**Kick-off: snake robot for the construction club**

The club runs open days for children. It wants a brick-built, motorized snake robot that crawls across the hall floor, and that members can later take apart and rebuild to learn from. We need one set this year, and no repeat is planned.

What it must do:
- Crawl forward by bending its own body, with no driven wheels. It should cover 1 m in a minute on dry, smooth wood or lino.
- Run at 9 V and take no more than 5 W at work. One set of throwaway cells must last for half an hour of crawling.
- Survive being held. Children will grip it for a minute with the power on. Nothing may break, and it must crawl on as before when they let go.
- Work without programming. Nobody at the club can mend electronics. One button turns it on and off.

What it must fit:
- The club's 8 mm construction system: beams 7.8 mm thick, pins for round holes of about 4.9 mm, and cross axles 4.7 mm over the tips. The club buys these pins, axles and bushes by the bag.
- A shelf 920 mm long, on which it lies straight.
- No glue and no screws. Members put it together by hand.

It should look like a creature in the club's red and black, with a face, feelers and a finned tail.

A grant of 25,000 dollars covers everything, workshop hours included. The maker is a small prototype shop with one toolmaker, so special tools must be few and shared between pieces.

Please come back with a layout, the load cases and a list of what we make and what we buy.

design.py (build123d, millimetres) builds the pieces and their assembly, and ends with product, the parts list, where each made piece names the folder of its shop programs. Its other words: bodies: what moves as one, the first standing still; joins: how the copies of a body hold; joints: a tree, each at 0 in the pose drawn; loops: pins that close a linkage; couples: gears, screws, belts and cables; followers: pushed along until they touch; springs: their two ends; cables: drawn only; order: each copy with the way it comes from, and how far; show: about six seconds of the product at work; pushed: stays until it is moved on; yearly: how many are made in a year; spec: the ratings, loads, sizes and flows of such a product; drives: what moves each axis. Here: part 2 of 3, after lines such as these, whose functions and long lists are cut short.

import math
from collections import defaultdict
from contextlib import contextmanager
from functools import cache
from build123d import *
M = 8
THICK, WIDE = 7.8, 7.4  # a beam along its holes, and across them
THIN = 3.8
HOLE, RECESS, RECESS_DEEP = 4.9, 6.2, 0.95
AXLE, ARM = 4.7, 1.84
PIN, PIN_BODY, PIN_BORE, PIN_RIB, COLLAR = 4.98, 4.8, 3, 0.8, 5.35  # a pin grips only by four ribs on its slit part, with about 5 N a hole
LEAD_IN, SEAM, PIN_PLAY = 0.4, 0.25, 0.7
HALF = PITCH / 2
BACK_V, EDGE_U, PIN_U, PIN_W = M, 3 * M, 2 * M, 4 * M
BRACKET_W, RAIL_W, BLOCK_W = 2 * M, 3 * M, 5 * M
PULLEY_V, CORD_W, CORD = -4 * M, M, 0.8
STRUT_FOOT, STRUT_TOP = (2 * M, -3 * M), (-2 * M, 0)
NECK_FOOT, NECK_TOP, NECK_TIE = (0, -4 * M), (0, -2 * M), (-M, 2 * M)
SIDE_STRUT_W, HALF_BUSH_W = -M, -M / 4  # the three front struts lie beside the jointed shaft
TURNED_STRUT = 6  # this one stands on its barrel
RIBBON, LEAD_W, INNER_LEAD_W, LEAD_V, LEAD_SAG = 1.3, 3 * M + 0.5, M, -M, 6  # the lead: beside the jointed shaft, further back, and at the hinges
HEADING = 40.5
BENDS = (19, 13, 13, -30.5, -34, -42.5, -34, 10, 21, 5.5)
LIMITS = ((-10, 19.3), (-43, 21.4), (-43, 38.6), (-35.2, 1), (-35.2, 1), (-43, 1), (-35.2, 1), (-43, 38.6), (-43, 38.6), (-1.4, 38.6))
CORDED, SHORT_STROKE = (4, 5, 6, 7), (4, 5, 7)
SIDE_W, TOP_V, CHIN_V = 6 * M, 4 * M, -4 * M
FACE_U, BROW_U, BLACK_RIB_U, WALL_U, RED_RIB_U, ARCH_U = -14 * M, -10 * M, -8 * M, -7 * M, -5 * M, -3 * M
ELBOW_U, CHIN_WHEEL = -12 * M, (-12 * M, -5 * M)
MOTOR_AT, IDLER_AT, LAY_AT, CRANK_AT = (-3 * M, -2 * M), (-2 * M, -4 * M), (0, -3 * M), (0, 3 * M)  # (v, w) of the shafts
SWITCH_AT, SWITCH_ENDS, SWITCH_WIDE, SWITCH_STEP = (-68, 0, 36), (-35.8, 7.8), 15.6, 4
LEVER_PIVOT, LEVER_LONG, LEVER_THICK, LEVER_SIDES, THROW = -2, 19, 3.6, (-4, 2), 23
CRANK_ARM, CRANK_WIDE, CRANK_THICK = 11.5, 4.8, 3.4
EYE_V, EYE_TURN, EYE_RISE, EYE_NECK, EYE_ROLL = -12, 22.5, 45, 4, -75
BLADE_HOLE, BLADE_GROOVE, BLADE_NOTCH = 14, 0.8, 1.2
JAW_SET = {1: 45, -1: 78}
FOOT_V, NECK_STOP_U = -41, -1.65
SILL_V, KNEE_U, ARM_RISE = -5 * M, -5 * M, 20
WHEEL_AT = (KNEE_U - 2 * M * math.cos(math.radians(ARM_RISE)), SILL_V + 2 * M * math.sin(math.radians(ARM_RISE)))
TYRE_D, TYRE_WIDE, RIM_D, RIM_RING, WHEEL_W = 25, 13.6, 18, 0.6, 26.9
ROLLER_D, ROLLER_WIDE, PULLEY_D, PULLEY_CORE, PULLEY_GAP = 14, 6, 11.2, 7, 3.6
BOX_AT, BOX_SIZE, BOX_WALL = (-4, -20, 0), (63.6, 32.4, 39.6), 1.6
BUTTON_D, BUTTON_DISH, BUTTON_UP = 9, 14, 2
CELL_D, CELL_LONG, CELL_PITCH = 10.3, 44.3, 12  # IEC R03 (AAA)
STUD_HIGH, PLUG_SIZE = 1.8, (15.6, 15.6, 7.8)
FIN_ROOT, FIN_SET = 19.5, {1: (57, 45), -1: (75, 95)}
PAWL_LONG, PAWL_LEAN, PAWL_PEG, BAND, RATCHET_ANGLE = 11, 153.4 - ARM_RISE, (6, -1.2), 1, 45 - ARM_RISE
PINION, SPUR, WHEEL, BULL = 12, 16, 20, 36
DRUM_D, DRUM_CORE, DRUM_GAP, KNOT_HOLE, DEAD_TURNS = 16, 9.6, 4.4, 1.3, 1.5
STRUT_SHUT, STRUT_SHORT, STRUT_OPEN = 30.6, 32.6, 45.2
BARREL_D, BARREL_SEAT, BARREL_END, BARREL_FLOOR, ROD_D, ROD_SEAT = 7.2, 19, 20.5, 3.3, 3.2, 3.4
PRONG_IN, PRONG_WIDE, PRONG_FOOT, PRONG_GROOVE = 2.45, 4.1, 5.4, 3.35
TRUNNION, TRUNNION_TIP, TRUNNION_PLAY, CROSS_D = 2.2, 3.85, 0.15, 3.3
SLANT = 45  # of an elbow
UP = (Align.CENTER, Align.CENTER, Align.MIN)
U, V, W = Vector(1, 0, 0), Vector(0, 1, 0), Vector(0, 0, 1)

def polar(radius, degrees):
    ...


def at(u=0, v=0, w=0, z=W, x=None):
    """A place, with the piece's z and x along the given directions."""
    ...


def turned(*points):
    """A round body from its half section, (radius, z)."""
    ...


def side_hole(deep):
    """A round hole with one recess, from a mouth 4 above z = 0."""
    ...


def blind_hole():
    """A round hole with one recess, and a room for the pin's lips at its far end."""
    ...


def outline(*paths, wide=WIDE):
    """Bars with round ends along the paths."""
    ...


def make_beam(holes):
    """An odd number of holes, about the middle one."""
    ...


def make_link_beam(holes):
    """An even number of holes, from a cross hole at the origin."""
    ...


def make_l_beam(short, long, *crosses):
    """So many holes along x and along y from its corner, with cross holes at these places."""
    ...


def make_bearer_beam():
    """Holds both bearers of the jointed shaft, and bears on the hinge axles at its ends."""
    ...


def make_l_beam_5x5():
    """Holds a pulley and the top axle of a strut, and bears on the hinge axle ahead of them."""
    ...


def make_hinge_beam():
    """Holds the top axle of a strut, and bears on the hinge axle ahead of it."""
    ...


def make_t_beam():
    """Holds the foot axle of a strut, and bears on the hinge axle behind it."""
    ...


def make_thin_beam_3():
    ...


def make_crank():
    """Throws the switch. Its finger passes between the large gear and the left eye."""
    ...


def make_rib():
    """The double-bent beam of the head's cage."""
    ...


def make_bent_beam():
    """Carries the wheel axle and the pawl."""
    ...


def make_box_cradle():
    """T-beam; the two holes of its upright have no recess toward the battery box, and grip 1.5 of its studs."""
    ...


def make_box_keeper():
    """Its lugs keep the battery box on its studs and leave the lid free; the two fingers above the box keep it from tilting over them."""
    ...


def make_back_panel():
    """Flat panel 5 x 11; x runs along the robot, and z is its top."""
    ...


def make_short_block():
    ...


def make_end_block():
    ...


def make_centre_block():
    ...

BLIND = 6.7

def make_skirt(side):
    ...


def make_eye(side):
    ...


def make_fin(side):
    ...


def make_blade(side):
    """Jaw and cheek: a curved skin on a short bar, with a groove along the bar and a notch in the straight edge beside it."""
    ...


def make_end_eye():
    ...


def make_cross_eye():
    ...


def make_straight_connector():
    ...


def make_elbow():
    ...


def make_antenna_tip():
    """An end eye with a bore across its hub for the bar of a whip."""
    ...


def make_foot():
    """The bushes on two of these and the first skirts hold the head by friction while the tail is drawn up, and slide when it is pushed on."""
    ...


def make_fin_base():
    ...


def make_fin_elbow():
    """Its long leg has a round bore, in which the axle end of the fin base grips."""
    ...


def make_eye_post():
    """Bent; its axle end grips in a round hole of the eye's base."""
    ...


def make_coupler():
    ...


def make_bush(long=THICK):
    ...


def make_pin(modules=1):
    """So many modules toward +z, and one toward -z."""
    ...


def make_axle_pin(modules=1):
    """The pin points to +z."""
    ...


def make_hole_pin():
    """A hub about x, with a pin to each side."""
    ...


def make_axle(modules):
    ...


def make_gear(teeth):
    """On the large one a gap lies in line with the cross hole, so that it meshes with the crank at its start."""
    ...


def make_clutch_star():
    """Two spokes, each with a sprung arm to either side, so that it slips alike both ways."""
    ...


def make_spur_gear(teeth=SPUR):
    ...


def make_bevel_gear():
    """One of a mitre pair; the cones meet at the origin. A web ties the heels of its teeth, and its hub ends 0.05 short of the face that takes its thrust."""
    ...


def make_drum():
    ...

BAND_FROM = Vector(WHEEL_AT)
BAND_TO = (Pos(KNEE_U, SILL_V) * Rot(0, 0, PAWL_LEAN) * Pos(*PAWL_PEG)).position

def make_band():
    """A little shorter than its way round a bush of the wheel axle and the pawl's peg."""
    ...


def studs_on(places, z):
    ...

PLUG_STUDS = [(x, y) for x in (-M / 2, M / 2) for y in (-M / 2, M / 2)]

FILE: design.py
def make_switch_case():
    """A base on two pins, a cover with sloping shoulders and a guard round the lever; the lead leaves at the stepped end, and the other has the socket."""
    (low, high), half = SWITCH_ENDS, SWITCH_WIDE / 2
    with BuildPart() as part:
        with BuildSketch():
            Polygon((half, high), (-half, high), (-half, -M), (3 - half, -2 * M), (3 - half, low + M), (0, low + M), (0, low), (half, low), align=None)
        extrude(amount=half, both=True)
        with Locations((SWITCH_STEP - half, low + SWITCH_STEP, 0)):
            Cylinder(SWITCH_STEP - 0.1, SWITCH_WIDE - 2 * SEAM)
            Box(SWITCH_STEP + 0.2, 2 * SWITCH_STEP - 0.4, SWITCH_WIDE - 2 * SEAM, align=(Align.MIN, Align.CENTER, Align.CENTER))
            add([at(0, 0, side * THICK / 2, W * side) * side_hole(BLIND) for side in (1, -1)], mode=Mode.SUBTRACT)
        with BuildSketch(Plane.YZ.offset(1)), Locations(((low + high) / 2, 0)):
            Rectangle(high - low + 1, SWITCH_WIDE + 1)
            Rectangle(high - low - 4 * SEAM, SWITCH_WIDE - 4 * SEAM, mode=Mode.SUBTRACT)
        extrude(amount=2 * SEAM, mode=Mode.SUBTRACT)
        with Locations((half - 3.5, low, half / 2)):
            Box(3, 3, M, mode=Mode.SUBTRACT)
        with Locations((-half, 0, sum(LEVER_SIDES) / 2)):
            Box(2 * (half + LEVER_PIVOT + 4.2), 12.4, LEVER_SIDES[1] - LEVER_SIDES[0] + 0.2, mode=Mode.SUBTRACT)
        with Locations((LEVER_PIVOT, 0, 0)):
            Cylinder(2.1, SWITCH_WIDE, mode=Mode.SUBTRACT)
        add([at(M / 2, y, -M / 2, U) * blind_hole() for y in (-4 * M, -2 * M)], mode=Mode.SUBTRACT)
        add([at(z=V) * s for s in studs_on(PLUG_STUDS, high)])
    return part.part


def make_switch_lever():
    with BuildPart() as part:
        with BuildSketch(Plane.XY.offset(LEVER_SIDES[0])):
            Circle(4)
            Polygon((0, 3.9), (-12, LEVER_THICK / 2), (-12, -LEVER_THICK / 2), (0, -3.9), align=None)
            add(outline([(0, 0), (LEVER_THICK / 2 - LEVER_LONG, 0)], wide=LEVER_THICK))
        extrude(amount=LEVER_SIDES[1] - LEVER_SIDES[0])
        Cylinder(2, SWITCH_WIDE)
    return part.part


def make_plug():
    with BuildPart() as part:
        Box(*PLUG_SIZE, align=UP)
        chamfer(part.edges().group_by(Axis.Z)[-1], 1)
        with Locations(*PLUG_STUDS):
            Cylinder(HOLE / 2, STUD_HIGH + 0.2, align=UP, mode=Mode.SUBTRACT)
    return part.part


CELL_PLAY = 0.5
CELLS = [(y * CELL_PITCH / 2, -BOX_SIZE[2] / 2 + BOX_WALL + (k + 0.5) * (CELL_D + CELL_PLAY)) for k in (2, 1, 0) for y in (-1, 1)]
CELL_ROOM = (CELL_LONG + 0.2, CELL_D + CELL_PLAY, 3 * (CELL_D + CELL_PLAY))
BOX_PLUG = (-2 * M, 0)


def make_battery_box():
    """Studs and socket face +z; the cells go in from -z. Contacts, button and protection are part of the unit."""
    long, high, wide = BOX_SIZE
    with BuildPart() as part:
        Box(long, high, wide)
        chamfer(part.edges().filter_by(Axis.Z), 2.7)
        with Locations((0, 0, -wide / 2)):
            Box(long - 2 * BOX_WALL, high - 2 * BOX_WALL, BOX_WALL, align=UP, mode=Mode.SUBTRACT)
            with GridLocations(0, CELL_PITCH, 1, 2):
                Box(*CELL_ROOM[:2], CELL_ROOM[2] + BOX_WALL, align=UP, mode=Mode.SUBTRACT)
        add(studs_on([(x * M + M / 2, y * M + M / 2) for x in range(-4, 4) for y in range(-2, 2)], wide / 2))
        with Locations(at(long / 2, BUTTON_UP, 0, -U)):  # the on and off button lies in a dish and faces the open end of the tail
            Cylinder(BUTTON_DISH / 2, 2, align=UP, mode=Mode.SUBTRACT)
            Cylinder(BUTTON_D / 2, 2, align=UP)
    return part.part


def make_battery_lid():
    with BuildPart() as part:
        Box(BOX_SIZE[0] - 2 * BOX_WALL + 0.04, BOX_SIZE[1] - 2 * BOX_WALL + 0.04, BOX_WALL, align=UP)
    return part.part


def make_cell():
    r = CELL_D / 2
    with BuildPart() as part:
        add(turned((0, 0), (r - 0.4, 0), (r, 0.5), (r, CELL_LONG - 1.7), (r - 0.4, CELL_LONG - 1.2), (1.85, CELL_LONG - 1.2), (1.85, CELL_LONG), (0, CELL_LONG)))
    return part.part


# ---------------------------------------------------------------- the build: every copy with its place, its body, what it is pushed onto, and the way it comes

PLACES, BODIES = defaultdict(list), defaultdict(list)
JOINS, JOINTS, LOOPS, COUPLES, SPRINGS, ORDER = [], [], [], [], [], []
BENCH = [ORDER]
SIDES = {1: "left", -1: "right"}


def numbers(vector):
    return [round(c, 9) for c in vector]


def mirrored(place, side):
    """A place on the left, as it is or taken over to the right."""
    plane, flip = Plane(place), lambda v: Vector(v.X, v.Y, side * v.Z)
    return at(*flip(plane.origin), flip(plane.z_dir) * side, flip(plane.x_dir))


def join(a, b, how="press"):
    JOINS.append([a, b, how])


class Link:
    """Puts pieces on one link, in that link's own u, v and w."""

    def __init__(self, name, frame, colour="Black"):
        self.name, self.frame, self.colour = name, frame, colour

    def point(self, u=0, v=0, w=0):
        return numbers((self.frame * Pos(u, v, w)).position)

    def way(self, vector):
        return numbers(Vector(self.point(*vector)) - Vector(self.point()))

    def step(self, names, way, travel):
        moves = {} if way is None else {"path": [self.way(m) for m in way]} if isinstance(way, list) else {"from": self.way(way), "travel": travel}
        BENCH[-1].append({"put": names, **moves})

    def place(self, piece, place, on=(), body=None, how="press"):
        PLACES[piece].append(self.frame * place)
        name = f"{piece}-{len(PLACES[piece])}"
        BODIES[body or self.name].append(name)
        for other in [on] if isinstance(on, str) else on:
            join(name, other, how)
        return name

    def put(self, piece, place, way=None, on=(), body=None, travel=70, how="press"):
        """One step: a copy, or a list of copies that come the same way."""
        names = [self.place(piece, p, on, body, how) for p in (place if isinstance(place, list) else [place])]
        self.step(names, way, travel)
        return names if isinstance(place, list) else names[0]

    @contextmanager
    def aside(self, name, way, travel=70):
        """What is built inside is a group, which then comes from that way."""
        BENCH.append([])
        yield
        steps = BENCH.pop()
        BENCH[-1].append({"group": name, "steps": steps})
        self.step(["@" + name], way, travel)

    def hinge(self, name, point, axis, on=None, moves=None, **more):
        JOINTS.append({"name": name, "type": "hinge", "on": on or self.name, "moves": moves or name, "at": self.point(*point), "axis": self.way(axis), **more})

    def sides(self):
        return [(s, Side(self, s)) for s in SIDES]


class Side(Link):
    """One side of a link: places and ways are given as for the left, and taken over to the right."""

    def __init__(self, link, s):
        super().__init__(link.name, link.frame, link.colour)
        self.s = s

    def point(self, u=0, v=0, w=0):
        return super().point(u, v, self.s * w)

    def place(self, piece, place, *more, **words):
        end_for_end = self.s < 0 and piece.endswith((" pin", "Whip right"))  # these have no mirror image, and keep the way they point
        return super().place(piece, mirrored(place, self.s) * Rot(180 * end_for_end, 0, 0), *more, **words)

    def aside(self, name, way, travel=70):
        return super().aside(f"{SIDES[self.s]} {name}", way, travel)


def lay_links():
    links = [Link("head", Pos(0, 0, SIDE_W + WIDE / 2 + 0.05) * Rot(0, 0, HEADING))]
    for k, bend in enumerate(BENDS, 1):
        frame = links[-1].frame * Pos(HALF if k > 1 else 0, 0) * Rot(0, 0, bend) * Pos(HALF, 0)
        links.append(Link(f"segment {k}" if k < len(BENDS) else "tail", frame, "Red" if k % 2 else "Black"))
    return links


LINKS = lay_links()
HEAD, TAIL = LINKS[0], LINKS[-1]


def mesh(follows, drive, wheel, pinion, ratio):
    COUPLES.append({"follows": follows, "drive": drive, "ratio": ratio, "between": [wheel, pinion]})


def meshed(angle, teeth, spot, other_teeth, other_spot):
    """The angle at which the other gear's teeth fall into this one's gaps."""
    line = math.degrees(math.atan2(other_spot[1] - spot[1], other_spot[0] - spot[0]))
    return line + 180 - (angle - line) * teeth / other_teeth + 180 / other_teeth


# The motor turns the jointed shaft at 16:20:16 x 12:36 through the slip clutch, and the drum with it. The crank follows the shaft at 12:36,
# so a slip leaves the timing as it is. The switch snaps over when the crank has brought its lever to the middle, TRIP short of a full turn at each end:
# 300 degrees of the crank, 2.5 turns of the drum, 82 mm of cord at up to 13 N, 2.5 s at 180 rpm; the struts are shut at 87 mm
LEVER_EDGE = Vector(LEVER_THICK / 2, SWITCH_AT[2] + LEVER_SIDES[0] - CRANK_AT[1])
TRIP = round(math.degrees(math.atan2(LEVER_EDGE.X, LEVER_EDGE.Y) + math.asin(CRANK_WIDE / 2 / LEVER_EDGE.length)))
CRANK_SWEEP = 360 - 2 * TRIP
DRUM_STROKE = CRANK_SWEEP * BULL / PINION
MOTOR_STROKE = DRUM_STROKE * BULL / PINION
LAY_ANGLE = meshed(0, BULL, (0, 0), PINION, LAY_AT)
IDLER_ANGLE = meshed(LAY_ANGLE, SPUR, LAY_AT, WHEEL, IDLER_AT)
MOTOR_ANGLE = meshed(IDLER_ANGLE, WHEEL, IDLER_AT, SPUR, MOTOR_AT)
SHAFTS = {"motor": (MOTOR_AT, MOTOR_ANGLE), "idler": (IDLER_AT, IDLER_ANGLE), "lay shaft": (LAY_AT, LAY_ANGLE), "shaft 0": ((0, 0), 0), "crank": (CRANK_AT, 90 - TRIP)}


def shaft_hinges(but=None):
    return {f"J{k}": 0 for k in (1, 2, 3) if k != but}


def on_shaft(name, u):
    spot, angle = SHAFTS[name]
    return at(u, *spot, U) * Rot(0, 0, angle)


def across(u, v, w=0):
    """A beam from side to side, with its holes along u."""
    return at(u, v, w, U, W)


def build_wall(h):
    """The motor on three 13-beams across the head, and the pins for the black side ribs."""
    face = WALL_U + M / 2
    wall = {-2 * M: h.put("Black beam 13", across(WALL_U, -2 * M))}
    upper = h.put("Black pin", at(face, -2 * M, -3 * M, U), U, wall[-2 * M])
    case, output = h.place("Motor case", at(face + 0.1, *MOTOR_AT, U), upper), h.place("Motor output", on_shaft("motor", face + 0.1), body="motor")
    h.step([case, output], U, 70)
    lugs = h.put("Blue pin", [at(face, MOTOR_AT[0], MOTOR_AT[1] + way * 2 * M, U) for way in (1, -1)], -U, case)
    h.put("Black beam 5", across(WALL_U, *MOTOR_AT), -U, lugs)
    wall[CHIN_V] = h.put("Black beam 13", across(WALL_U, CHIN_V), -U, h.put("Black pin", at(face, CHIN_V, -M, U), -U, case))
    rib_pins = {}
    for s, side in SIDES.items():
        with h.aside(f"{side} filler", U):
            filler = h.put("Black beam 4", at(WALL_U + M, -3 * M, s * SIDE_W, U))
            rib_pins[s] = h.put("Blue long pin", [at(face, v, s * SIDE_W, -U) for v in (0, -2 * M)], -U, filler)
        join(rib_pins[s][1], wall[-2 * M])
    wall[0] = h.put("Black beam 13", across(WALL_U, 0), -U, [pins[0] for pins in rib_pins.values()])
    return wall, rib_pins, output


def build_gearbox(h, wall, output):
    """The gears between the wall and two 9-beams, the clutch and the crank ahead of these, and the switch."""
    behind, gears, front, ahead = (WALL_U - k * M for k in (-1, 1, 2, 3))
    axles = {name: h.put(axle, on_shaft(name, u), -U, output if name == "motor" else (), name, travel=90)
             for name, axle, u in (("motor", "Black axle 3", WALL_U), ("idler", "Blue axle 3", gears), ("lay shaft", "Black axle 4", gears - M / 2),
                                   ("shaft 0", "Black axle 10", behind + M / 2), ("crank", "Black axle 6", gears - M / 2))}
    push = lambda piece, name, u: h.put(piece, on_shaft(name, u), U if u > WALL_U else -U, axles[name], name)
    first, idler, lay = push("Black gear 16", "motor", gears), push("Black gear 20", "idler", gears), push("Black gear 16", "lay shaft", gears)
    mesh("idler", "motor", idler, first, SPUR / WHEEL)
    mesh("lay shaft", "idler", lay, idler, -WHEEL / SPUR)
    mesh("crank", "shaft 0", push("Timer gear", "crank", behind), push("Gear 12", "shaft 0", behind), -PINION / BULL)
    push("Grey bush", "crank", gears)
    for v, spots in ((0, (M, 2 * M, -5 * M)), (-2 * M, (0, M, 2 * M))):
        pins = h.put("Blue long pin", [at(WALL_U - M / 2, v, w, -U) for w in spots], -U, wall[v])
        h.put("Black beam 3", across(gears, v, M), -U, [pin for pin, w in zip(pins, spots) if w >= 0])
        h.put("Black beam 9", across(front, v, -M), -U, pins)
    pins = [h.put("Black pin", at(WALL_U - M / 2, v, 4 * M, U), -U, wall[v]) for v in (-2 * M, CHIN_V)]
    switch = h.place("Switch case", at(*SWITCH_AT), pins)
    lever = h.place("Switch lever", at(*SWITCH_AT) * Pos(LEVER_PIVOT, 0) * Rot(0, 0, THROW), body="switch")
    h.step([switch, lever], -U, 70)
    h.put("Plug", at(*SWITCH_AT) * at(0, SWITCH_ENDS[1], 0, V), V, switch)
    with h.aside("clutch", -U):
        bull = h.put("Gear 36", on_shaft("shaft 0", ahead), body="shaft 0")
        push("Clutch star", "shaft 0", ahead)
    mesh("shaft 0", "lay shaft", bull, push("Gear 12", "lay shaft", ahead), -PINION / BULL)
    push("Black bush", "crank", ahead)
    push("Crank", "crank", ahead - M)
    h.hinge("motor", (gears, *MOTOR_AT), -U, range=[0, round(MOTOR_STROKE)], after=shaft_hinges())
    for name in list(SHAFTS)[1:]:
        h.hinge(name, (gears, *SHAFTS[name][0]), U)
    h.hinge("switch", Vector(SWITCH_AT) + (LEVER_PIVOT, 0), -W, range=[0, 2 * THROW], holds_by=[switch, lever])
    return axles["shaft 0"]


def side_rib(u):
    return at(u, CHIN_V, SIDE_W, U, -W)


def build_cheek(side, pins):
    with side.aside("black rib", -U):
        rib = side.put("Black rib", side_rib(BLACK_RIB_U), on=pins)
        pin = side.put("Blue pin", at(BLACK_RIB_U - M / 2, -M, SIDE_W, U), -U, rib)
        side.put(f"Blade {SIDES[-side.s]}", at(BLACK_RIB_U - M, -M - BLADE_HOLE, SIDE_W, -W, V), -U, pin)
    return rib

def slanted_pair(side, colour, hub, axis, leg, slant, far, way, on=()):
    """An elbow at hub, an axle in its short leg, and on that the far piece, two modules off each way."""
    hub, slant = Vector(hub), slant.normalized()
    end = hub + slant * 2 * M * math.sqrt(2)
    elbow = side.put(f"{colour} elbow", at(*hub, axis, leg), way, on)
    axle = side.put("Red axle 2", at(*(hub + end) / 2, slant, axis), slant, elbow)
    return elbow, side.put(far[0], at(*end, *(far[1:] or (axis, -slant))), slant, axle)


def build_antenna(side, brow_axle):
    w, slant = 3 * M, (V + W).normalized()
    base = side.put("Black cross eye", at(BROW_U, TOP_V, w, W, V), W, brow_axle)
    axle = side.put("Red axle 2", at(BROW_U, TOP_V + 1.5 * M, w, V), V, base)
    _, tip = slanted_pair(side, "Red", (BROW_U, TOP_V + 3 * M, w), -U, -V, slant, ["Antenna tip"], V, axle)
    side.put(f"Whip {SIDES[side.s]}", at(BROW_U, TOP_V + 5 * M, w + 2 * M, slant, V - W), slant, tip)


EYE_POST_AT = Pos(ELBOW_U, EYE_V, SIDE_W) * Rot(0, EYE_TURN, 0)
EYE_AT = EYE_POST_AT * Rot(0, 0, EYE_RISE) * Pos(EYE_NECK + THICK / 2, 0) * Rot(EYE_ROLL, 0, 0) * Pos(0, 2 * M)


def build_jaw(side, chin_axle, black_rib):
    """Two elbows, a coupler and the long axle of the rail; on them the tooth, the blade and the eye."""
    nose, inward = Vector(FACE_U, CHIN_V, 4 * M), -(U + W).normalized()
    blade = Pos(nose + V * M) * Rot(0, -JAW_SET[side.s], 0) * at(z=W, x=-U) * Pos(-BLADE_HOLE, 0)
    with side.aside("jaw", W):
        front, elbow = slanted_pair(side, "Black", nose, -V, -W, U + W, ["Black elbow", V, U], None, chin_axle)
        axle = side.put("Red axle 2", at(ELBOW_U + 1.5 * M, CHIN_V, SIDE_W, U), U, elbow)
        coupler = side.put("Black coupler", at(ELBOW_U + 2.5 * M, CHIN_V, SIDE_W, U), U, axle)
        rail = side.put("Black axle 6", at(WALL_U + M / 2, CHIN_V, SIDE_W, U), U, [coupler, black_rib])
        pin = side.put("Blue long pin", at(*(nose - V * M / 2), V), -V, front)
        side.put("Black beam 2", at(*(nose + (inward - V) * M), V, -inward), -V, pin)
        side.put(f"Blade {SIDES[side.s]}", blade, V, pin)
        pin = side.put("Blue axle pin", at(ELBOW_U, CHIN_V + M / 2, SIDE_W, -V, Plane(EYE_POST_AT).x_dir), V, elbow)
        side.put(f"Eye {SIDES[side.s]}", EYE_AT, Plane(EYE_AT).x_dir, side.put("Eye post", EYE_POST_AT, V, pin))
    return rail


def build_face(h, black_ribs):
    """Three ribs with brow, chin wheel, jaws, eyes and antennae, built aside and pushed on from the front."""
    rails, ties = {}, {}
    with h.aside("face", -U):
        middle = h.put("Black rib", at(FACE_U, CHIN_V))
        chin_axle, brow_axle = (h.put(axle, at(*spot), W, middle, travel=90) for axle, spot in (("Grey axle 7", (FACE_U, CHIN_V)), ("Grey axle 9", (BROW_U, TOP_V))))
        wheel_axle = h.put("Grey axle 3", at(*CHIN_WHEEL), W)
        roller(h, "chin wheel", (*CHIN_WHEEL, 0))
        top_axle = h.put("Black axle 3", at(BLACK_RIB_U, TOP_V), W)
        h.put("Black bush", at(BLACK_RIB_U, TOP_V), W, top_axle)
        for s, side in h.sides():
            side.put("Black centre block", at(BROW_U, TOP_V, M, V), W, [brow_axle, top_axle])
            bracket = side.put("Black L-beam 3x5", at(FACE_U, CHIN_WHEEL[1], M), W, wheel_axle)
            pin = side.put("Black pin", at(FACE_U, -M, 1.5 * M), W, bracket)
            side.put("Black rib", at(FACE_U, CHIN_V, 2 * M), W, [chin_axle, brow_axle, pin])
            build_antenna(side, brow_axle)
            eye = side.put("Black cross eye", at(BROW_U, TOP_V, 4 * M), W, brow_axle)
            ties[s] = side.put("Black axle 3", at(BLACK_RIB_U, TOP_V, 4 * M, U), U, eye)
            rails[s] = build_jaw(side, chin_axle, black_ribs[s])
    return rails, ties


def roller(link, name, spot):
    with link.aside(name, W):
        rim = link.put("Small rim", at(*spot), body=name)
        link.put("Small tyre", at(*spot), W, rim, name)
    link.hinge(name, spot, W)


def wall_eye(side, v, wall, pin):
    """An end eye on this pin ties the neck to the wall."""
    eye = side.put("Black end eye", at(RED_RIB_U, v, BRACKET_W, W, -U), -W, pin)
    side.put("Blue axle pin", at(WALL_U + M / 2, v, BRACKET_W, -U), -U, [eye, wall[v]])


def build_neck_side(side, wall, tie_axle):
    """Two L-beams carry the hinge. The right side is tied to the wall above the motor; the left one by a post and a sill, which carries the foot of the first strut."""
    pin = lambda u, v, on: side.put("Black pin", at(u, v, RAIL_W - M / 2), -W, on)
    upper = side.put("Black L-beam 3x5", at(-M, 0, RAIL_W, W, V), on=tie_axle)
    lower = side.put("Black L-beam 2x4", at(ARCH_U, 0, BRACKET_W, -W, V), -W, [pin(u, 0, upper) for u in (ARCH_U, -M)])
    bearer_pin = side.put("Blue axle pin", at(-PIN_U, 0, BRACKET_W - M / 2), -W, lower)
    if side.s < 0:
        wall_eye(side, 0, wall, pin(RED_RIB_U, 0, upper))
        return lower, bearer_pin, None
    post_u = RED_RIB_U + M
    post = side.put("Black L-beam 3x5", at(post_u, CHIN_V, BRACKET_W), -W, pin(post_u, 0, upper))
    pins = [side.put("Black pin", at(post_u, CHIN_V, RAIL_W - M / 2), W, post), side.put("Black long pin", at(ARCH_U, CHIN_V, RAIL_W - M / 2, -W), W, post)]
    wall_eye(side, CHIN_V, wall, pin(RED_RIB_U, CHIN_V, side.put("Black beam 5", at(ARCH_U, CHIN_V, RAIL_W), W, pins)))
    spacer = side.put("Red bush", at(-M, CHIN_V, BRACKET_W), -W)
    studs = [side.put("Blue axle pin", at(u, CHIN_V, BRACKET_W - M / 2, -W), -W, on) for u, on in ((-PIN_U, post), (-M, spacer))]
    return lower, bearer_pin, side.put("Black L-beam 2x4", at(ARCH_U, CHIN_V, M, -W, V), -W, [pins[1], *studs])


def build_crown(h, tie_axle, black_ribs):
    """The spine between two centre blocks; two beams below them carry the blocks and axles that join the side ribs."""
    blocks, axles = {}, {}
    with h.aside("crown", W):
        axle = h.put("Black axle 3", at(RED_RIB_U, TOP_V), on=h.put("Spine", at(), on=tie_axle), way=W)
        h.put("Black beam 5", across(WALL_U + M, TOP_V), V)
        for s, side in h.sides():
            blocks[s] = side.put("Black centre block", at(RED_RIB_U, TOP_V, M, V), W, axle)
            short = side.put("Black short block", at(WALL_U, TOP_V, 2 * M, V, -W), V)
            pins = [side.put("Blue pin", at(u, TOP_V - M / 2, M, V), -V, on) for u, on in ((WALL_U, short), (RED_RIB_U + M, blocks[s]))]
            side.put("Black beam 5", at(RED_RIB_U, TOP_V - M, M, V), -V, pins)
            axles[s] = side.put("Black axle 4", at(WALL_U + M / 2, TOP_V, 2 * M, U), -U, [short, black_ribs[s]])
    return blocks, axles


def cage_post(side, u, w, foot):
    """Axle pin, coupler, axle and bush."""
    pin = side.put("Blue axle pin", at(u, CHIN_V + M / 2, w, -V), V, foot)
    coupler = side.put("Red coupler", at(u, CHIN_V + 1.5 * M, w, V), V, pin)
    axle = side.put("Grey axle 3", at(u, -M, w, V), V, coupler)
    side.put("Red bush", at(u, -M, w, V), V, axle)
    return axle


def build_cage(side, rail, block):
    """The red foot with its two posts, the arch on the front one, and the tie with the stop of the neck."""
    low, high, slant = Vector(ARCH_U, M, SIDE_W), Vector(ARCH_U, TOP_V, 3 * M), (V - W).normalized()
    with side.aside("cage", W):
        elbow, eye = slanted_pair(side, "Red", (ARCH_U, CHIN_V, SIDE_W), -V, -U, U - W, ["Red end eye"], None, rail)
        side.put("Red end eye", at(-M, M, 4 * M, U, -V), V, cage_post(side, -M, 4 * M, eye))
        arch = side.put("Red elbow", at(*low, -U, slant), V, cage_post(side, ARCH_U, SIDE_W, elbow))
        middle = at(*(low + high) / 2, slant, U)
        axle = side.put("Grey axle 3", middle, slant, arch)
        side.put("Red bush", middle, slant, axle)
        top = side.put("Red elbow", at(*high, U, -slant), slant, axle)
        side.put("Red axle 2", at(ARCH_U, TOP_V, 1.5 * M), -W, [top, block])
    stop = side.put("Red stop pin", at(ARCH_U + M / 2, M, SIDE_W, -U), U, arch)
    axle = side.put("Red axle 2", at(LEAD_IN - M, M, SIDE_W, U), U, stop)
    side.put("Red bush", at(-M, M, SIDE_W, U), U, axle)
    side.put("Black thin beam 3", at(NECK_STOP_U, M, SIDE_W, U, -W), U, axle)


def build_neck(h, wall, black_ribs, rails, knee_pins):
    """Both sides of the neck with the shaft's bearer, the crown and the red cage, built aside and pushed on from behind."""
    hinges, sides = {}, dict(h.sides())
    with h.aside("neck", U, 90):
        tie_axle = h.put("Blue axle 7", at(*NECK_TIE))
        with sides[-1].aside("neck", W):
            hinges[-1], pin, _ = build_neck_side(sides[-1], wall, tie_axle)
        bearer = h.put("Black straight connector", across(-PIN_U, 0), W, pin)
        blocks, axles = build_crown(h, tie_axle, black_ribs)
        with sides[1].aside("neck", W):
            hinges[1], pin, anchor = build_neck_side(sides[1], wall, tie_axle)
        join(pin, bearer)
        for s, side in sides.items():
            side.put("Red rib", side_rib(RED_RIB_U), [U * 9, W * 60], [axles[s], rails[s], knee_pins[s]])
            build_cage(side, rails[s], blocks[s])
    return hinges, anchor


def build_head(h):
    wall, rib_pins, output = build_wall(h)
    shaft = build_gearbox(h, wall, output)
    ribs = {s: build_cheek(side, rib_pins[s]) for s, side in h.sides()}
    rails, ties = build_face(h, ribs)
    knee_pins = {}
    for s, side in h.sides():
        foot = side.put("Foot", at(WALL_U + M, CHIN_V, SIDE_W, U, -V), U, rails[s])
        side.put("Black bush", at(WALL_U + M, FOOT_V, SIDE_W, V), -V, foot)
        coupler = side.put("Black coupler", at(WALL_U + M / 2, TOP_V, 4 * M, U), U, ties[s])
        knee_pins[s] = side.put("Blue axle pin", at(RED_RIB_U - M / 2, TOP_V, 4 * M, U), U, coupler)
    return shaft, *build_neck(h, wall, ribs, rails, knee_pins)


def strut_ends(k):
    """Where strut k stands on the link before hinge k, where it holds the link behind, and its plane."""
    return (NECK_FOOT, NECK_TOP, SIDE_STRUT_W) if k == 1 else (STRUT_FOOT, STRUT_TOP, SIDE_STRUT_W if k < 4 else 0)


def strut_reach(k):
    foot, top, _ = strut_ends(k)
    return (LINKS[k].frame.inverse() * LINKS[k - 1].frame * Pos(*foot)).position - Vector(top)


def spring_long(k):
    return round(strut_reach(k).length - BARREL_SEAT - ROD_SEAT, 2)


SPRING_OF = {k: f"Strut spring {min(j for j in range(1, 10) if spring_long(j) == spring_long(k))}" for k in range(1, 10)}


def build_strut(k):
    link, (_, top, w), reach = LINKS[k], strut_ends(k), strut_reach(k)
    ends = [(link.name, Vector(*top, w)), (LINKS[k - 1].name, Vector(*top, w) + reach)]
    (barrel_link, start), (rod_link, end) = reversed(ends) if k == TURNED_STRUT else ends
    along, long, barrel, rod = (end - start).normalized(), reach.length, f"barrel {k}", f"rod {k}"
    piece, shut = ("Stop rod", STRUT_SHORT) if k in SHORT_STROKE else ("Strut rod", STRUT_SHUT)
    with link.aside(f"strut {k}", W):
        rod_copy = link.put(piece, at(*end, W, -along), body=rod)
        spring = link.put(SPRING_OF[k], at(*(start + along * BARREL_SEAT), along, W), -along, body=rod)
        link.put("Strut barrel", at(*start, W, along), -along, rod_copy, barrel, how="snap")
    link.hinge(barrel, start, W, on=barrel_link)
    JOINTS.append({"name": rod, "type": "slide", "on": barrel, "moves": rod, "at": link.point(*start), "axis": link.way(along), "range": [round(shut - long, 2), round(STRUT_OPEN - long, 2)]})
    LOOPS.append({"between": [rod, rod_link], "at": link.point(*end), "axis": link.way(W)})
    SPRINGS.append({"copy": spring, "from": [barrel, link.point(*(start + along * BARREL_SEAT))], "to": [rod, link.point(*(end - along * ROD_SEAT))]})


def build_shaft(k, shaft_before):
    """The bearers of segment k with its length of the jointed shaft, and the universal joint on hinge k. Neighbouring joints are turned a quarter to each other."""
    link, body, cross_body = LINKS[k], f"shaft {k}", f"cross {k}"
    before = Pos(-HALF, 0) * Rot(0, 0, -BENDS[k - 1])
    ahead, front_pins, rear_pins = Plane(before).x_dir, Plane(before).y_dir if k % 2 else W, W if k % 2 else V
    with link.aside(f"shaft {k}", W):
        axle = link.put("Grey axle 7" if k < 3 else "Grey axle 3", at(0 if k < 3 else -PIN_U, z=U), body=body)
        bearers = {-PIN_U: link.put(f"{link.colour} end eye" if k < 3 else "Red mitre bearer", across(-PIN_U, 0), -U)}
        if k < 3:
            bearers[PIN_U] = link.put(f"{link.colour} straight connector", across(PIN_U, 0), U)
        bevel = link.put("Bevel gear", at(z=-U), U, axle, body) if k == 3 else None
        link.step([link.place("Yoke", at(-HALF, z=front_pins, x=-ahead), shaft_before, f"shaft {k - 1}"),
                   link.place("Joint cross", at(-HALF, z=front_pins, x=rear_pins.cross(front_pins)), body=cross_body),
                   link.place("Yoke", at(-HALF, z=rear_pins), axle, body)], -U, 70)
    link.hinge(body, (-PIN_U, 0, 0), U)
    link.hinge(cross_body, (-HALF, 0, 0), front_pins, on=f"shaft {k - 1}")
    LOOPS.append({"between": [cross_body, body], "at": link.point(*(U * -HALF + rear_pins * (PRONG_IN + TRUNNION_TIP) / 2)), "axis": link.way(rear_pins)})
    return bearers, axle, bevel


def build_winch(link):
    """Mitre gears turn the top axle, and three 16-tooth gears take the drive down to the drum."""
    names, angles, gears = ("winch top", "winch idler", "drum"), [0], []
    for j, name in enumerate(names):
        v = j * PULLEY_V / 2
        angles.append(meshed(angles[j], SPUR, (0, v), SPUR, (0, v + PULLEY_V / 2)))
        spot = lambda w: at(0, v, w) * Rot(0, 0, angles[j])
        with link.aside(name, W):
            axle = link.put("Black axle 6", spot(-M / 2), body=name) if name == "drum" else link.put("Grey axle 5", spot(0), body=name)
            gears.append(link.put("Gear 16", spot(-M), -W, axle, name))
            if j:
                link.put("Red bush", spot(0 if name == "drum" else M), W, axle, name)
                mesh(name, names[j - 1], gears[j], gears[j - 1], -1)
            if name == "drum":
                link.put("Drum", spot(CORD_W), W, axle, name)
        if not j:
            top = axle
        link.hinge(name, (0, v, 0), W)
    link.put("Red bush", spot(-RAIL_W), -W, axle, "drum")
    return top


def build_pulley(k):
    link, name = LINKS[k], f"pulley {k}"
    with link.aside(name, W):
        axle = link.put("Black axle 5", at(0, PULLEY_V), body=name)
        link.put(f"{link.colour} coupler", at(0, PULLEY_V, -M / 2), -W, axle, name)
        link.put("Small rim", at(0, PULLEY_V, CORD_W), W, body=name)
    link.hinge(name, (0, PULLEY_V, 0), W)  # the pulley is loose on its axle, and the axle in its brackets: one joint for both
    # The cord only pulls, and fixes only the sum of the four bends; the ratio is this hinge's share of the whole stroke
    COUPLES.append({"follows": f"J{k}", "drive": "drum", "ratio": -BENDS[k - 1] / DRUM_STROKE, "cable": True})


def brackets_of(k, s):
    """What lies inside a rail: for each job the piece."""
    hanging = lambda u: at(u, 0, BRACKET_W, W, -U)
    if LINKS[k] is TAIL:  # its nose carries the last segment by its back, so that the rear of the body rides on the ratchet wheels
        return {"finger": ("beam 11", at(-PIN_U, 0, BRACKET_W), (-M, M))}
    # A black rail ends short of the hinges, so its brackets reach on to them and bring them the loads of struts and cord
    bearer, hanger, holder, foot = ("beam 5", "L-beam 3x5", "beam 2", "L-beam 2x4") if LINKS[k].colour == "Red" else ("bearer beam", "L-beam 5x5", "hinge beam", "T-beam")
    if k < 3 and s > 0:
        return {"bearer": (bearer, at(w=BRACKET_W), (-M, M))}
    top = ("L-beam 2x3", hanging(0), (-M, 0)) if k == 1 else (hanger, hanging(0), (-M,)) if 3 <= k <= 7 else (holder, at(*STRUT_TOP, BRACKET_W), (-M,))
    return {"top": top, **({"foot": (foot, hanging(PIN_U), (M, PIN_U) if k > 2 else (M,))} if k < 9 else {})}


def skirt_pins(side, way, on):
    return [side.put("Blue axle pin", at(a * M, -M / 2, BLOCK_W, -V), way, held, travel=20) for a, held in zip((1, -1), on)]


def build_red_side(side):
    """A 9-beam with the hinge holes at its ends, and at each end two cross blocks on a long pin."""
    rail, blocks, back_pins = side.put("Red beam 9", at(w=RAIL_W)), [], []
    for a in (1, -1):
        pin = side.put("Blue long pin", at(a * EDGE_U, 0, RAIL_W + M / 2), W, rail)
        short = side.put("Red short block", at(a * PIN_U, 0, PIN_W, W, U * a), W, pin)
        blocks.append(side.put("Red end block", at(a * M, 0, BLOCK_W, W, U * a), W, pin))
        back_pins.append(side.put("Blue axle pin", at(a * PIN_U, BACK_V / 2, PIN_W, V), V, short, travel=20))
    return rail, {}, {"back": back_pins, "skirt": skirt_pins(side, -V, blocks)}


def build_black_side(side, tail):
    """A 7-beam, a 3-beam and a centre block on three long pins. The tail's block comes with its skirt, on a short pin."""
    rail = side.put("Black beam 7", at(w=RAIL_W))
    pins = {u: side.put("Black long pin", at(u, 0, RAIL_W - M / 2), -W, rail) for u in (-M, M)}
    middle = [] if tail else [side.put("Black long pin", at(w=RAIL_W + M / 2), W, rail)]
    spacer = side.put("Black beam 3", at(w=PIN_W), W, [*pins.values(), *middle])
    if tail:
        return rail, pins, {"skirt": [side.put("Black pin", at(w=PIN_W + M / 2), W, spacer)]}
    return rail, pins, {"skirt": skirt_pins(side, -V, 2 * [side.put("Black centre block", at(-M, 0, BLOCK_W), W, middle)])}


def build_side(k, s, way):
    """One side of a link with its brackets, built aside. Gives its pieces by their jobs."""
    link, side = LINKS[k], Side(LINKS[k], s)
    with side.aside(f"side {k}", way):
        rail, pins, jobs = build_red_side(side) if link.colour == "Red" else build_black_side(side, link is TAIL)
        for job, (piece, place, spots) in brackets_of(k, s).items():
            held = [pins.get(u) or side.put("Blue pin" if k > 6 else "Black pin", at(u, 0, RAIL_W - M / 2), -W, rail) for u in spots]
            jobs[job] = side.put(f"{link.colour} {piece}", place, -W, held)
        if k == 3 and s > 0:  # the lead lies on it
            side.put("Black pin", at(0, LEAD_V, RAIL_W - M / 2), W, jobs["top"])
        if k in CORDED and s > 0:  # its axle end keeps a slack cord in the pulley's groove, 0.3 off the flanges
            side.put("Blue axle pin", at(0, PULLEY_V + M, BRACKET_W - M / 2) * Rot(0, 0, 45), -W, jobs["top"])
    return jobs


def build_back(k, jobs):
    """The panel with its edge beams and stop beam. A black one carries the four blocks of its hinges."""
    link = LINKS[k]
    pins = lambda piece, u, w, way, on, z=U: link.put(piece, [at(u, BACK_V, s * w, z) for s in SIDES], way, on, travel=20)
    with link.aside(f"back {k}", V, 30):
        panel = link.put(f"{link.colour} back panel", at(0, BACK_V, 0, V), on=[pin for s in SIDES for pin in jobs[s].get("back", ())])
        edges = {a: link.put(f"{link.colour} beam 11", across(a * EDGE_U, BACK_V), U * a, pins("Black pin", a * (EDGE_U - M / 2), RAIL_W, U * a, panel), travel=20) for a in (1, -1)}
        if k in CORDED:
            link.put(f"{link.colour} beam 5", across(-HALF, BACK_V), -U, pins("Black pin", M / 2 - HALF, BRACKET_W, -U, edges[-1]), travel=20)
        if k == 1:
            link.put("Thin stop beam", at(HALF - M / 2 + THIN / 2, BACK_V, 0, -U, W), U, pins("Grey short pin", HALF - M / 2, BRACKET_W, U, edges[1], -U), travel=20)
        for s, side in link.sides() if link.colour == "Black" else ():
            for a in (1, -1):
                # Short pins leave the tail's skirts free to come off sideways
                pin = side.put("Blue pin" if link is TAIL else "Blue long pin", at(a * PIN_U, BACK_V / 2, PIN_W, -V), -V, panel, travel=20)
                if link is TAIL and a > 0:
                    join(pin, jobs[s][a])
                else:
                    jobs[s][a] = side.put("Black end block", hinge_block(a), -V, pin, travel=20)
                if link is not TAIL:
                    jobs[s]["skirt"].append(pin)


def hinge_block(a):
    return at(a * HALF, 0, PIN_W, V, U * -a)


SKIRT_AT = at(-EDGE_U, -M, PIN_W)


def put_skirt(k, s, jobs):
    Side(LINKS[k], s).put(f"{LINKS[k].colour} skirt {SIDES[s]}", SKIRT_AT, [V * -8.4, W * 40], jobs[s]["skirt"])


def build_segment(k, shaft_before):
    """Stacked up from its right side, then closed by its back."""
    link, jobs, axle = LINKS[k], {-1: build_side(k, -1, None)}, None
    top, w = (NECK_TOP, SIDE_STRUT_W) if k == 1 else (STRUT_TOP, -BRACKET_W if k < 4 else 0)
    top_axle = None if k == 3 else link.put("Grey axle 3" if k < 3 else "Grey axle 7", at(*top, w), W, jobs[-1]["top"])
    build_strut(k)
    held = [top_axle] if k > 3 else []
    if k == 1:
        link.put("Grey half bush", at(*top, HALF_BUSH_W), W, top_axle)
    if k < 3:
        rear_axle = link.put("Grey axle 3", at(PIN_U, 0, -BRACKET_W), W)
        bearers, axle, _ = build_shaft(k, shaft_before)
        join(rear_axle, bearers[PIN_U])
        held = [link.put("Blue axle pin", at(u, 0, BRACKET_W - M / 2), W, bearer) for u, bearer in bearers.items()]
    if k == 3:
        winch = build_winch(link)
        bearers, axle, bevel = build_shaft(k, shaft_before)
        join(bearers[-PIN_U], jobs[-1]["top"])
        held = [link.put("Grey axle 3", at(-PIN_U, 0, BRACKET_W), W, bearers[-PIN_U])]
        mesh("winch top", "shaft 3", link.put("Bevel gear", at(), W, winch, "winch top"), bevel, 1)
    if k in CORDED:
        build_pulley(k)
    jobs[1] = build_side(k, 1, W)
    for name in held:
        join(name, jobs[1]["bearer" if k < 3 else "top"])
    build_back(k, jobs)
    for s in SIDES if k == len(BENDS) - 1 else (-1,):
        put_skirt(k, s, jobs)
    return jobs, axle


def build_ratchet(t):
    """The wheel axle with its ratchet wheel, and the pawl with its band."""
    wheel = lambda w: at(*WHEEL_AT, w) * Rot(0, 0, RATCHET_ANGLE)
    pawl_axle = t.put("Grey axle 5", at(KNEE_U, SILL_V))
    t.put("Black bush", at(KNEE_U, SILL_V, -M), W, pawl_axle)
    axle = t.put("Black axle 8", wheel(0), W, body="tail axle")
    t.put("Grey bush", wheel(-M), W, axle, "tail axle")
    t.put("Gear 16", wheel(0), W, axle, "tail axle")
    t.put("Pawl", at(KNEE_U, SILL_V) * Rot(0, 0, PAWL_LEAN), W, body="pawl")
    t.put("Grey bush", wheel(M), W, axle, "tail axle")
    band = t.put("Band", at(*WHEEL_AT, M, x=BAND_TO - BAND_FROM), W)
    t.put("Black bush", at(KNEE_U, SILL_V, M), W, pawl_axle)
    t.hinge("tail axle", (*WHEEL_AT, 0), W)  # the pawl lets it roll toward the head only
    t.hinge("pawl", (KNEE_U, SILL_V, 0), W, range=[-14, 0])
    SPRINGS.append({"copy": band, "from": [t.name, t.point(*WHEEL_AT, M)], "to": ["pawl", t.point(BAND_TO.X, BAND_TO.Y, M)]})
    return pawl_axle, axle, wheel


def build_battery(t):
    box = at(*BOX_AT)
    with t.aside("battery", W):
        case = t.put("Battery box", box)
        for y, z in CELLS:
            t.put("Cell", box * at(-CELL_LONG / 2 * (way := 1 if y > 0 else -1), y, z, U * way), -W)
        t.put("Battery lid", box * Pos(0, 0, -BOX_SIZE[2] / 2), -W, case)  # it closes as the unit's maker has it, not by a press fit
        t.put("Plug", box * Pos(*BOX_PLUG, BOX_SIZE[2] / 2), W, case)
    return case


def build_chassis(t):
    """Stepped beams, from the middle outward, with the ratchet in front, the rollers behind and the battery box on them."""
    sill = lambda u, w=0, *turn: at(u, SILL_V, w, *turn)
    pawl_axle, wheel_axle, wheel = build_ratchet(t)
    tie, roller_axle, long_pin = (t.put(piece, place, W) for piece, place in (("Grey axle 7", sill(-M)), ("Grey axle 5", sill(HALF)), ("Black long pin", sill(-3 * M, -M / 2))))
    t.put("Grey bush", sill(-M), W, tie)
    roller(t, "right roller", (HALF, SILL_V, -M))
    t.put("Grey bush", sill(HALF), W, roller_axle)
    roller(t, "left roller", (HALF, SILL_V, M))
    bent, posts, cradles = {}, {}, {}
    for s, side in t.sides():
        inner = side.put("Black beam 4", sill(-M, M, W, -U), W, [tie, long_pin])
        bent[s] = side.put("Bent beam", at(w=BRACKET_W), W, [pawl_axle, side.put("Black pin", sill(-HALF, 1.5 * M), W, inner)])
        posts[s] = side.put("Black L-beam 4x6", sill(HALF, BRACKET_W, -W, -U), W, roller_axle)
    case = build_battery(t)
    for s, side in t.sides():
        pin = side.put("Blue pin", sill(0, RAIL_W - M / 2), W, bent[s])
        cradles[s] = side.put("Box cradle" if s > 0 else "Box keeper", at(w=RAIL_W), W, [pin, case] if s > 0 else pin)
        side.put("Grey bush", sill(M, PIN_W), W, side.put("Blue axle 3", sill(M, RAIL_W), W, [cradles[s], posts[s]]))
        with side.aside("wheel", W):
            rim = t.put("Large rim", wheel(s * WHEEL_W), on=wheel_axle, body="tail axle")
            t.put("Large tyre", wheel(s * WHEEL_W), W, rim, "tail axle")
    return posts, cradles


def fin_base(side):
    return at(HALF, 0, RAIL_W) * Rot(0, 0, FIN_SET[side.s][0])


def build_fin(side, base):
    """An elbow, an axle with the black cross pin, and an end eye; the fin is pinned to both of these."""
    knee = fin_base(side) * Pos(FIN_ROOT, 0) * Rot(90 + FIN_SET[side.s][1], 0, 0)
    arm = knee * Rot(0, 0, SLANT)
    along, outward = Plane(arm).x_dir, -Plane(arm).z_dir
    elbow = side.put("Fin elbow", knee * Rot(0, 180, 0), Plane(knee).x_dir, base)
    axle = side.put("Grey axle 3", arm * at(2 * M, z=U), along, elbow)
    cross_pin = side.put("Black hole pin", arm * Pos(2 * M, 0), along)
    eye = side.put("Red end eye", arm * at(4 * M, x=-U), along, axle)
    pin = side.put("Blue pin", arm * Pos(4 * M, 0, -M / 2), outward, eye)
    side.put(f"Fin {SIDES[side.s]}", arm * Pos(0, 0, -M) * Rot(90, 0, 0) * Pos(0, 0, -M), outward, [cross_pin, pin])


def build_tail(t):
    k, jobs, bases = len(BENDS), {}, {}
    posts, cradles = build_chassis(t)
    for s, side in t.sides():
        jobs[s] = build_side(k, s, V)
        bases[s] = side.put("Fin base", fin_base(side), W)
        pin = side.put("Blue long axle pin", at(HALF, 0, RAIL_W + M / 2, -W), W, [bases[s], posts[s]])
        jobs[s][1] = side.put("Black end block", hinge_block(1), W, pin)
    build_back(k, jobs)
    for s, side in t.sides():
        # Each skirt, with its block, pulls straight off two pins; the right one is the door before the lid of the cells
        pin = side.put("Blue pin", at(-2 * M, SILL_V, RAIL_W + M / 2), W, cradles[s])
        with side.aside("tail skirt", W):
            skirt = side.put(f"Tail skirt {SIDES[s]}", SKIRT_AT, on=pin)
            side.put("Black centre block", at(-M, 0, BLOCK_W), V, [*jobs[s]["skirt"], *skirt_pins(side, V, 2 * [skirt])])
        build_fin(side, bases[s])
    return jobs


def put_strut_foot(k, anchors):
    """The axle under the foot of strut k, with its bushes."""
    before, below = LINKS[k - 1], Vector(1, -3).normalized()
    if k == 1:
        axle = before.put("Grey axle 5", at(*NECK_FOOT), W, [*anchors, before.put("Black bush", at(*NECK_FOOT), -V)])
        for s, side in before.sides():
            side.put("Red bush", at(*NECK_FOOT, BRACKET_W), W, axle)
    elif k <= 3:
        bush = before.put(f"{before.colour} bush", at(*STRUT_FOOT, -RAIL_W), below, travel=40)
        axle = before.put("Black axle 4", at(*STRUT_FOOT, -1.5 * M), W, [*anchors, bush])
        before.put("Grey half bush", at(*STRUT_FOOT, HALF_BUSH_W), W, axle)
    else:
        bushes = before.put("Grey bush", [at(*STRUT_FOOT, s * M) for s in SIDES], below, travel=40)
        before.put("Grey axle 5", at(*STRUT_FOOT), W, [*bushes, *anchors])


def build_robot():
    shaft, neck, anchor = build_head(HEAD)
    jobs = {}
    for k, link in list(enumerate(LINKS))[1:]:
        before = LINKS[k - 1]
        with before.aside(link.name, U, 90):
            jobs[k], shaft = (build_tail(link), None) if link is TAIL else build_segment(k, shaft)
        for s in SIDES:
            if k == 1:
                side = Side(before, s)
                side.put("Red bush", at(w=PIN_W), W, side.put("Black axle 3", at(w=RAIL_W), W, neck[s]))
            else:
                black, end = k - k % 2, 1 if k % 2 else -1
                axle = "Blue axle 3" if link is TAIL else "Grey axle 3"
                Side(LINKS[black], s).put(axle, at(end * HALF, 0, RAIL_W), W, jobs[black][s][end], travel=40)
        if link is not TAIL:
            put_strut_foot(k, [anchor] if k == 1 else [side["foot"] for side in jobs[k - 1].values() if "foot" in side])
        link.hinge(f"J{k}", (-HALF, 0, 0), W, before.name, link.name, range=[round(end - BENDS[k - 1], 1) for end in LIMITS[k - 1]], **{"after": shaft_hinges(k)} if k in (2, 3) else {})
    for k in range(1, len(BENDS) - 1):
        put_skirt(k, 1, jobs[k])


build_robot()


def cord():
    """Wound on the drum from its knot, off the drum's underside and over the four pulleys; it is tied round the last."""
    wheels = [(LINKS[3], -(DRUM_CORE + CORD) / 2), *((LINKS[k], (PULLEY_CORE + CORD) / 2) for k in CORDED)]
    points = []
    for (a, ra), (b, rb) in zip(wheels, wheels[1:]):
        p, q = (Vector(link.point(0, PULLEY_V, CORD_W)) for link in (a, b))
        way = (q - p).normalized().rotate(Axis.Z, math.degrees(math.asin((rb - ra) / (q - p).length)))
        points += [[link.name, numbers(centre + W.cross(way) * r), numbers(way)] for link, centre, r in ((a, p, ra), (b, q, rb))]
    last, r = wheels[-1]
    drum, leaves = Vector(LINKS[3].point(0, PULLEY_V, CORD_W)), points.pop(0)
    quarters = round(4 * (DRUM_STROKE / 360 + DEAD_TURNS))
    turned_back = lambda vector, k: Vector(vector).rotate(Axis.Z, 90 * (k - quarters))
    wound = [["drum", numbers(drum + turned_back(Vector(leaves[1]) - drum, k) + W * CORD * (k - quarters / 2) / 4), numbers(turned_back(leaves[2], k))] for k in range(quarters + 1)]
    return wound + points + [[last.name, last.point(*(Vector(0, PULLEY_V, CORD_W) + polar(r, a))), last.way(Vector(polar(1, a - 90)))] for a in range(60, -181, -60)]


def lead(*points):
    return [[link.name, link.point(*p), link.way(way)] for link, p, way in points]


def along_the_body():
    """Over the top axle of each rear segment, with a loop of slack behind it; then out beside the jointed shaft."""
    for k in range(len(BENDS) - 1, 0, -1):
        link, half_bend = LINKS[k], BENDS[k - 1] / 2
        if k > 3:
            yield link, (M / 2, -M / 2, INNER_LEAD_W), Vector(-1, 0.4, 0)
            yield link, (STRUT_TOP[0], (AXLE + RIBBON) / 2 + 0.2, INNER_LEAD_W), -U
        else:
            yield link, (0, LEAD_V + (PIN + RIBBON) / 2 + 0.2 if k == 3 else LEAD_V - LEAD_SAG, LEAD_W), -U
        w = LEAD_W if k < 4 else BRACKET_W - M / 2 if k == 4 else INNER_LEAD_W
        yield link, Vector(-HALF, 0, w) + polar(LEAD_V, 90 - half_bend), -Vector(polar(1, -half_bend)) + W * (k == 4)
        if k == 4:
            yield LINKS[3], (PIN_U, LEAD_V, LEAD_W), -U


PLUG_AT = Vector(SWITCH_AT) + (0, SWITCH_ENDS[1] + PLUG_SIZE[2] / 2, -PLUG_SIZE[1] / 2)
SWITCH_END = Vector(SWITCH_AT) + (SWITCH_WIDE / 2 - 3.5, SWITCH_ENDS[0] + 1.5, SWITCH_WIDE / 4)
BOX_END = Vector(BOX_AT) + (BOX_PLUG[0] - PLUG_SIZE[0] / 2, BOX_PLUG[1], LEAD_W)

SWITCH_LEAD = lead((TAIL, BOX_END, -U), (TAIL, BOX_END + (-10, 3, -2), Vector(-1, 0.4, -0.8)), (LINKS[-2], (PIN_U, LEAD_V - LEAD_SAG / 2, INNER_LEAD_W + 2), Vector(-1, 0.4, -0.4)), *along_the_body(),
                   (HEAD, (ARCH_U, -2 * M, LEAD_W), Vector(-1, -0.4, 0)), (HEAD, (RED_RIB_U, -3 * M, LEAD_W), -U), (HEAD, (WALL_U - 3, -3 * M, LEAD_W), -U),
                   (HEAD, SWITCH_END + (-1, 0, -15.5), -V), (HEAD, SWITCH_END + (0, -8, -7), W), (HEAD, SWITCH_END, V))
MOTOR_LEAD = lead((HEAD, (-20, -11.5, -30), Vector(0, 1, -0.8)), (HEAD, (-26, 4, -31), Vector(-0.5, 1, 0.3)), (HEAD, (-38, 14, -8), Vector(-1, 0, 1)),
                  (HEAD, (WALL_U, 13, 0), Vector(-1, 0, 0.6)), (HEAD, PLUG_AT - W * 12, W), (HEAD, PLUG_AT, W))

# ---------------------------------------------------------------- the pieces

RED, BLACK, BLUE, GREY, DARK = "#c8141c plastic", "#141416 plastic", "#1462c8 plastic", "#b6bcc4 plastic", "#4c5054 plastic"
COLOURS = {"Red": RED, "Black": BLACK, "Blue": BLUE, "Grey": GREY}
ABS, POM, RUBBER = "ABS", "acetal (POM)", "rubber NR"
# A name that starts with a colour is that colour; the others are black, but for these:
FINISHES = {RED: ("Antenna", "Eye left", "Eye right", "Fin", "Thin stop beam"), GREY: ("Gear 16", "Drum", "Small rim", "Strut barrel", "Pawl", "Bevel gear")}
MOTOR_NAME = "geared DC motor 9 V, planetary gearbox, 220 rpm free, 0.14 N m at 145 rpm and 0.55 A, stall 0.4 N m and 1.8 A, with lead"
SWITCH_NAME = "reversing switch 9 V 5 A motor load, 100000 operations, snap action at mid travel, with stacking socket"
BOX_NAME = "battery box 9 V 1 Ah for 6 AAA cells, with contacts, on/off button and thermal fuse"
JOINT_NAME = "universal joint for cross axles, 3 modules"
WHIP_NAME = "flexible whip on a 3.2 bar, 10 modules"
BOUGHT = {"Motor case": (MOTOR_NAME, GREY, ABS, 66), "Motor output": (MOTOR_NAME, "orange plastic", ABS, 3), "Switch case": (SWITCH_NAME, "#8a9096 plastic", ABS, 12),
          "Switch lever": (SWITCH_NAME, "orange plastic", ABS, 1), "Battery box": (BOX_NAME, GREY, ABS, 40), "Battery lid": (BOX_NAME, DARK, ABS, 4),
          "Plug": ("stacking plug of a 4-core extension lead, two cores to a pole, 4 A", DARK, ABS, 5),
          "Yoke": (JOINT_NAME, GREY, POM, 0.5), "Joint cross": (JOINT_NAME, DARK, "PA6", 0.1),
          "Whip left": (WHIP_NAME, "#f0502a plastic", "TPE", 0.4), "Whip right": (f"{WHIP_NAME}, bent by the floor", "#f0502a plastic", "TPE", 0.4),
          "Large tyre": ("toy tyre 24 x 14", "black rubber", RUBBER, 3.2), "Small tyre": ("toy tyre 14 x 6", "black rubber", RUBBER, 0.4),
          "Band": ("silicone band, 11 inside diameter, section 1 x 1.4", "white rubber", "silicone", 0.1)}
# The fasteners of the construction system are sold by the bag; grams each, and for an axle grams a module
FASTENERS = {"pin": 0.16, "long pin": 0.25, "short pin": 0.13, "axle pin": 0.22, "long axle pin": 0.3, "stop pin": 0.36, "hole pin": 0.45, "bush": 0.2, "half bush": 0.12, "axle": 0.15}
STANDARD = {"Cell": {"bought": "CELL AAA"}}


def entry(name):
    """What product says of a piece. What is not bought is sintered from dyed nylon, as one set needs no moulds."""
    if name in STANDARD:
        return STANDARD[name]
    if name in BOUGHT:
        return dict(zip(("bought", "finish", "material", "grams"), BOUGHT[name]))
    colour, _, rest = name.partition(" ")
    kind = rest.rstrip(" 0123456789")
    if colour in COLOURS and kind in FASTENERS:
        grams = round(FASTENERS[kind] * int(rest[len(kind):] or 1), 2)
        return {"bought": f"{name.lower()} of the 8 mm construction system", "finish": COLOURS[colour], "material": ABS if "bush" in kind else POM, "grams": grams}
    folder = (rest if colour in COLOURS else name).lower().replace(" ", "_").replace("-", "_")
    if name.startswith("Strut spring"):
        return {"folder": folder, "material": "spring steel", "finish": "steel"}
    return {"folder": folder, "material": "PA12", "finish": COLOURS.get(colour) or next((f for f, names in FINISHES.items() if name.startswith(names)), BLACK)}


def copies(name, piece):
    return [place * piece for place in PLACES[name]]


if __name__ == "__main__":
    assembly = Compound(children=[
        *copies("Antenna tip", make_antenna_tip()),  # Antenna tip
        *copies("Band", make_band()),  # Band
        *copies("Battery box", make_battery_box()),  # Battery box
        *copies("Battery lid", make_battery_lid()),  # Battery lid
        *copies("Bent beam", make_bent_beam()),  # Bent beam
        *copies("Bevel gear", make_bevel_gear()),  # Bevel gear
        *copies("Black L-beam 2x4", make_l_beam(2, 4, (0, 3 * M))),  # Black L-beam 2x4
        *copies("Black L-beam 3x5", make_l_beam(3, 5, (2 * M, 0))),  # Black L-beam 3x5
        *copies("Black L-beam 4x6", make_l_beam(4, 6, (0, 0), (3 * M, 0))),  # Black L-beam 4x6
        *copies("Black L-beam 5x5", make_l_beam_5x5()),  # Black L-beam 5x5
        *copies("Black T-beam", make_t_beam()),  # Black T-beam
        *copies("Black axle 3", make_axle(3)),  # Black axle 3
        *copies("Black axle 4", make_axle(4)),  # Black axle 4
        *copies("Black axle 5", make_axle(5)),  # Black axle 5
        *copies("Black axle 6", make_axle(6)),  # Black axle 6
        *copies("Black axle 8", make_axle(8)),  # Black axle 8
        *copies("Black axle 10", make_axle(10)),  # Black axle 10
        *copies("Black back panel", make_back_panel()),  # Black back panel
        *copies("Black beam 2", make_link_beam(2)),  # Black beam 2
        *copies("Black beam 3", make_beam(3)),  # Black beam 3
        *copies("Black beam 4", make_link_beam(4)),  # Black beam 4
        *copies("Black beam 5", make_beam(5)),  # Black beam 5
        *copies("Black beam 7", make_beam(7)),  # Black beam 7
        *copies("Black beam 9", make_beam(9)),  # Black beam 9
        *copies("Black beam 11", make_beam(11)),  # Black beam 11
        *copies("Black beam 13", make_beam(13)),  # Black beam 13
        *copies("Black bearer beam", make_bearer_beam()),  # Black bearer beam
        *copies("Black bush", make_bush()),  # Black bush
        *copies("Black centre block", make_centre_block()),  # Black centre block
        *copies("Black coupler", make_coupler()),  # Black coupler
        *copies("Black cross eye", make_cross_eye()),  # Black cross eye
        *copies("Black elbow", make_elbow()),  # Black elbow
        *copies("Black end block", make_end_block()),  # Black end block
        *copies("Black end eye", make_end_eye()),  # Black end eye
        *copies("Black gear 16", make_spur_gear()),  # Black gear 16
        *copies("Black gear 20", make_spur_gear(WHEEL)),  # Black gear 20
        *copies("Black hinge beam", make_hinge_beam()),  # Black hinge beam
        *copies("Black hole pin", make_hole_pin()),  # Black hole pin
        *copies("Black long pin", make_pin(2)),  # Black long pin
        *copies("Black pin", make_pin()),  # Black pin
        *copies("Black rib", make_rib()),  # Black rib
        *copies("Black short block", make_short_block()),  # Black short block
        *copies("Black skirt left", make_skirt(1)),  # Black skirt left
        *copies("Black skirt right", make_skirt(-1)),  # Black skirt right
        *copies("Black straight connector", make_straight_connector()),  # Black straight connector
        *copies("Black thin beam 3", make_thin_beam_3()),  # Black thin beam 3
        *copies("Blade left", make_blade(1)),  # Blade left
        *copies("Blade right", make_blade(-1)),  # Blade right
        *copies("Blue axle 3", make_axle(3)),  # Blue axle 3
        *copies("Blue axle 7", make_axle(7)),  # Blue axle 7
        *copies("Blue axle pin", make_axle_pin()),  # Blue axle pin
        *copies("Blue long axle pin", make_axle_pin(2)),  # Blue long axle pin
        *copies("Blue long pin", make_pin(2)),  # Blue long pin
        *copies("Blue pin", make_pin()),  # Blue pin
        *copies("Box cradle", make_box_cradle()),  # Box cradle
        *copies("Box keeper", make_box_keeper()),  # Box keeper
        *copies("Cell", make_cell()),  # Cell
        *copies("Clutch star", make_clutch_star()),  # Clutch star
        *copies("Crank", make_crank()),  # Crank
        *copies("Drum", make_drum()),  # Drum
        *copies("Eye left", make_eye(1)),  # Eye left
        *copies("Eye post", make_eye_post()),  # Eye post
        *copies("Eye right", make_eye(-1)),  # Eye right
        *copies("Fin base", make_fin_base()),  # Fin base
        *copies("Fin elbow", make_fin_elbow()),  # Fin elbow
        *copies("Fin left", make_fin(1)),  # Fin left
        *copies("Fin right", make_fin(-1)),  # Fin right
        *copies("Foot", make_foot()),  # Foot
        *copies("Gear 12", make_gear(PINION)),  # Gear 12
        *copies("Gear 16", make_spur_gear()),  # Gear 16
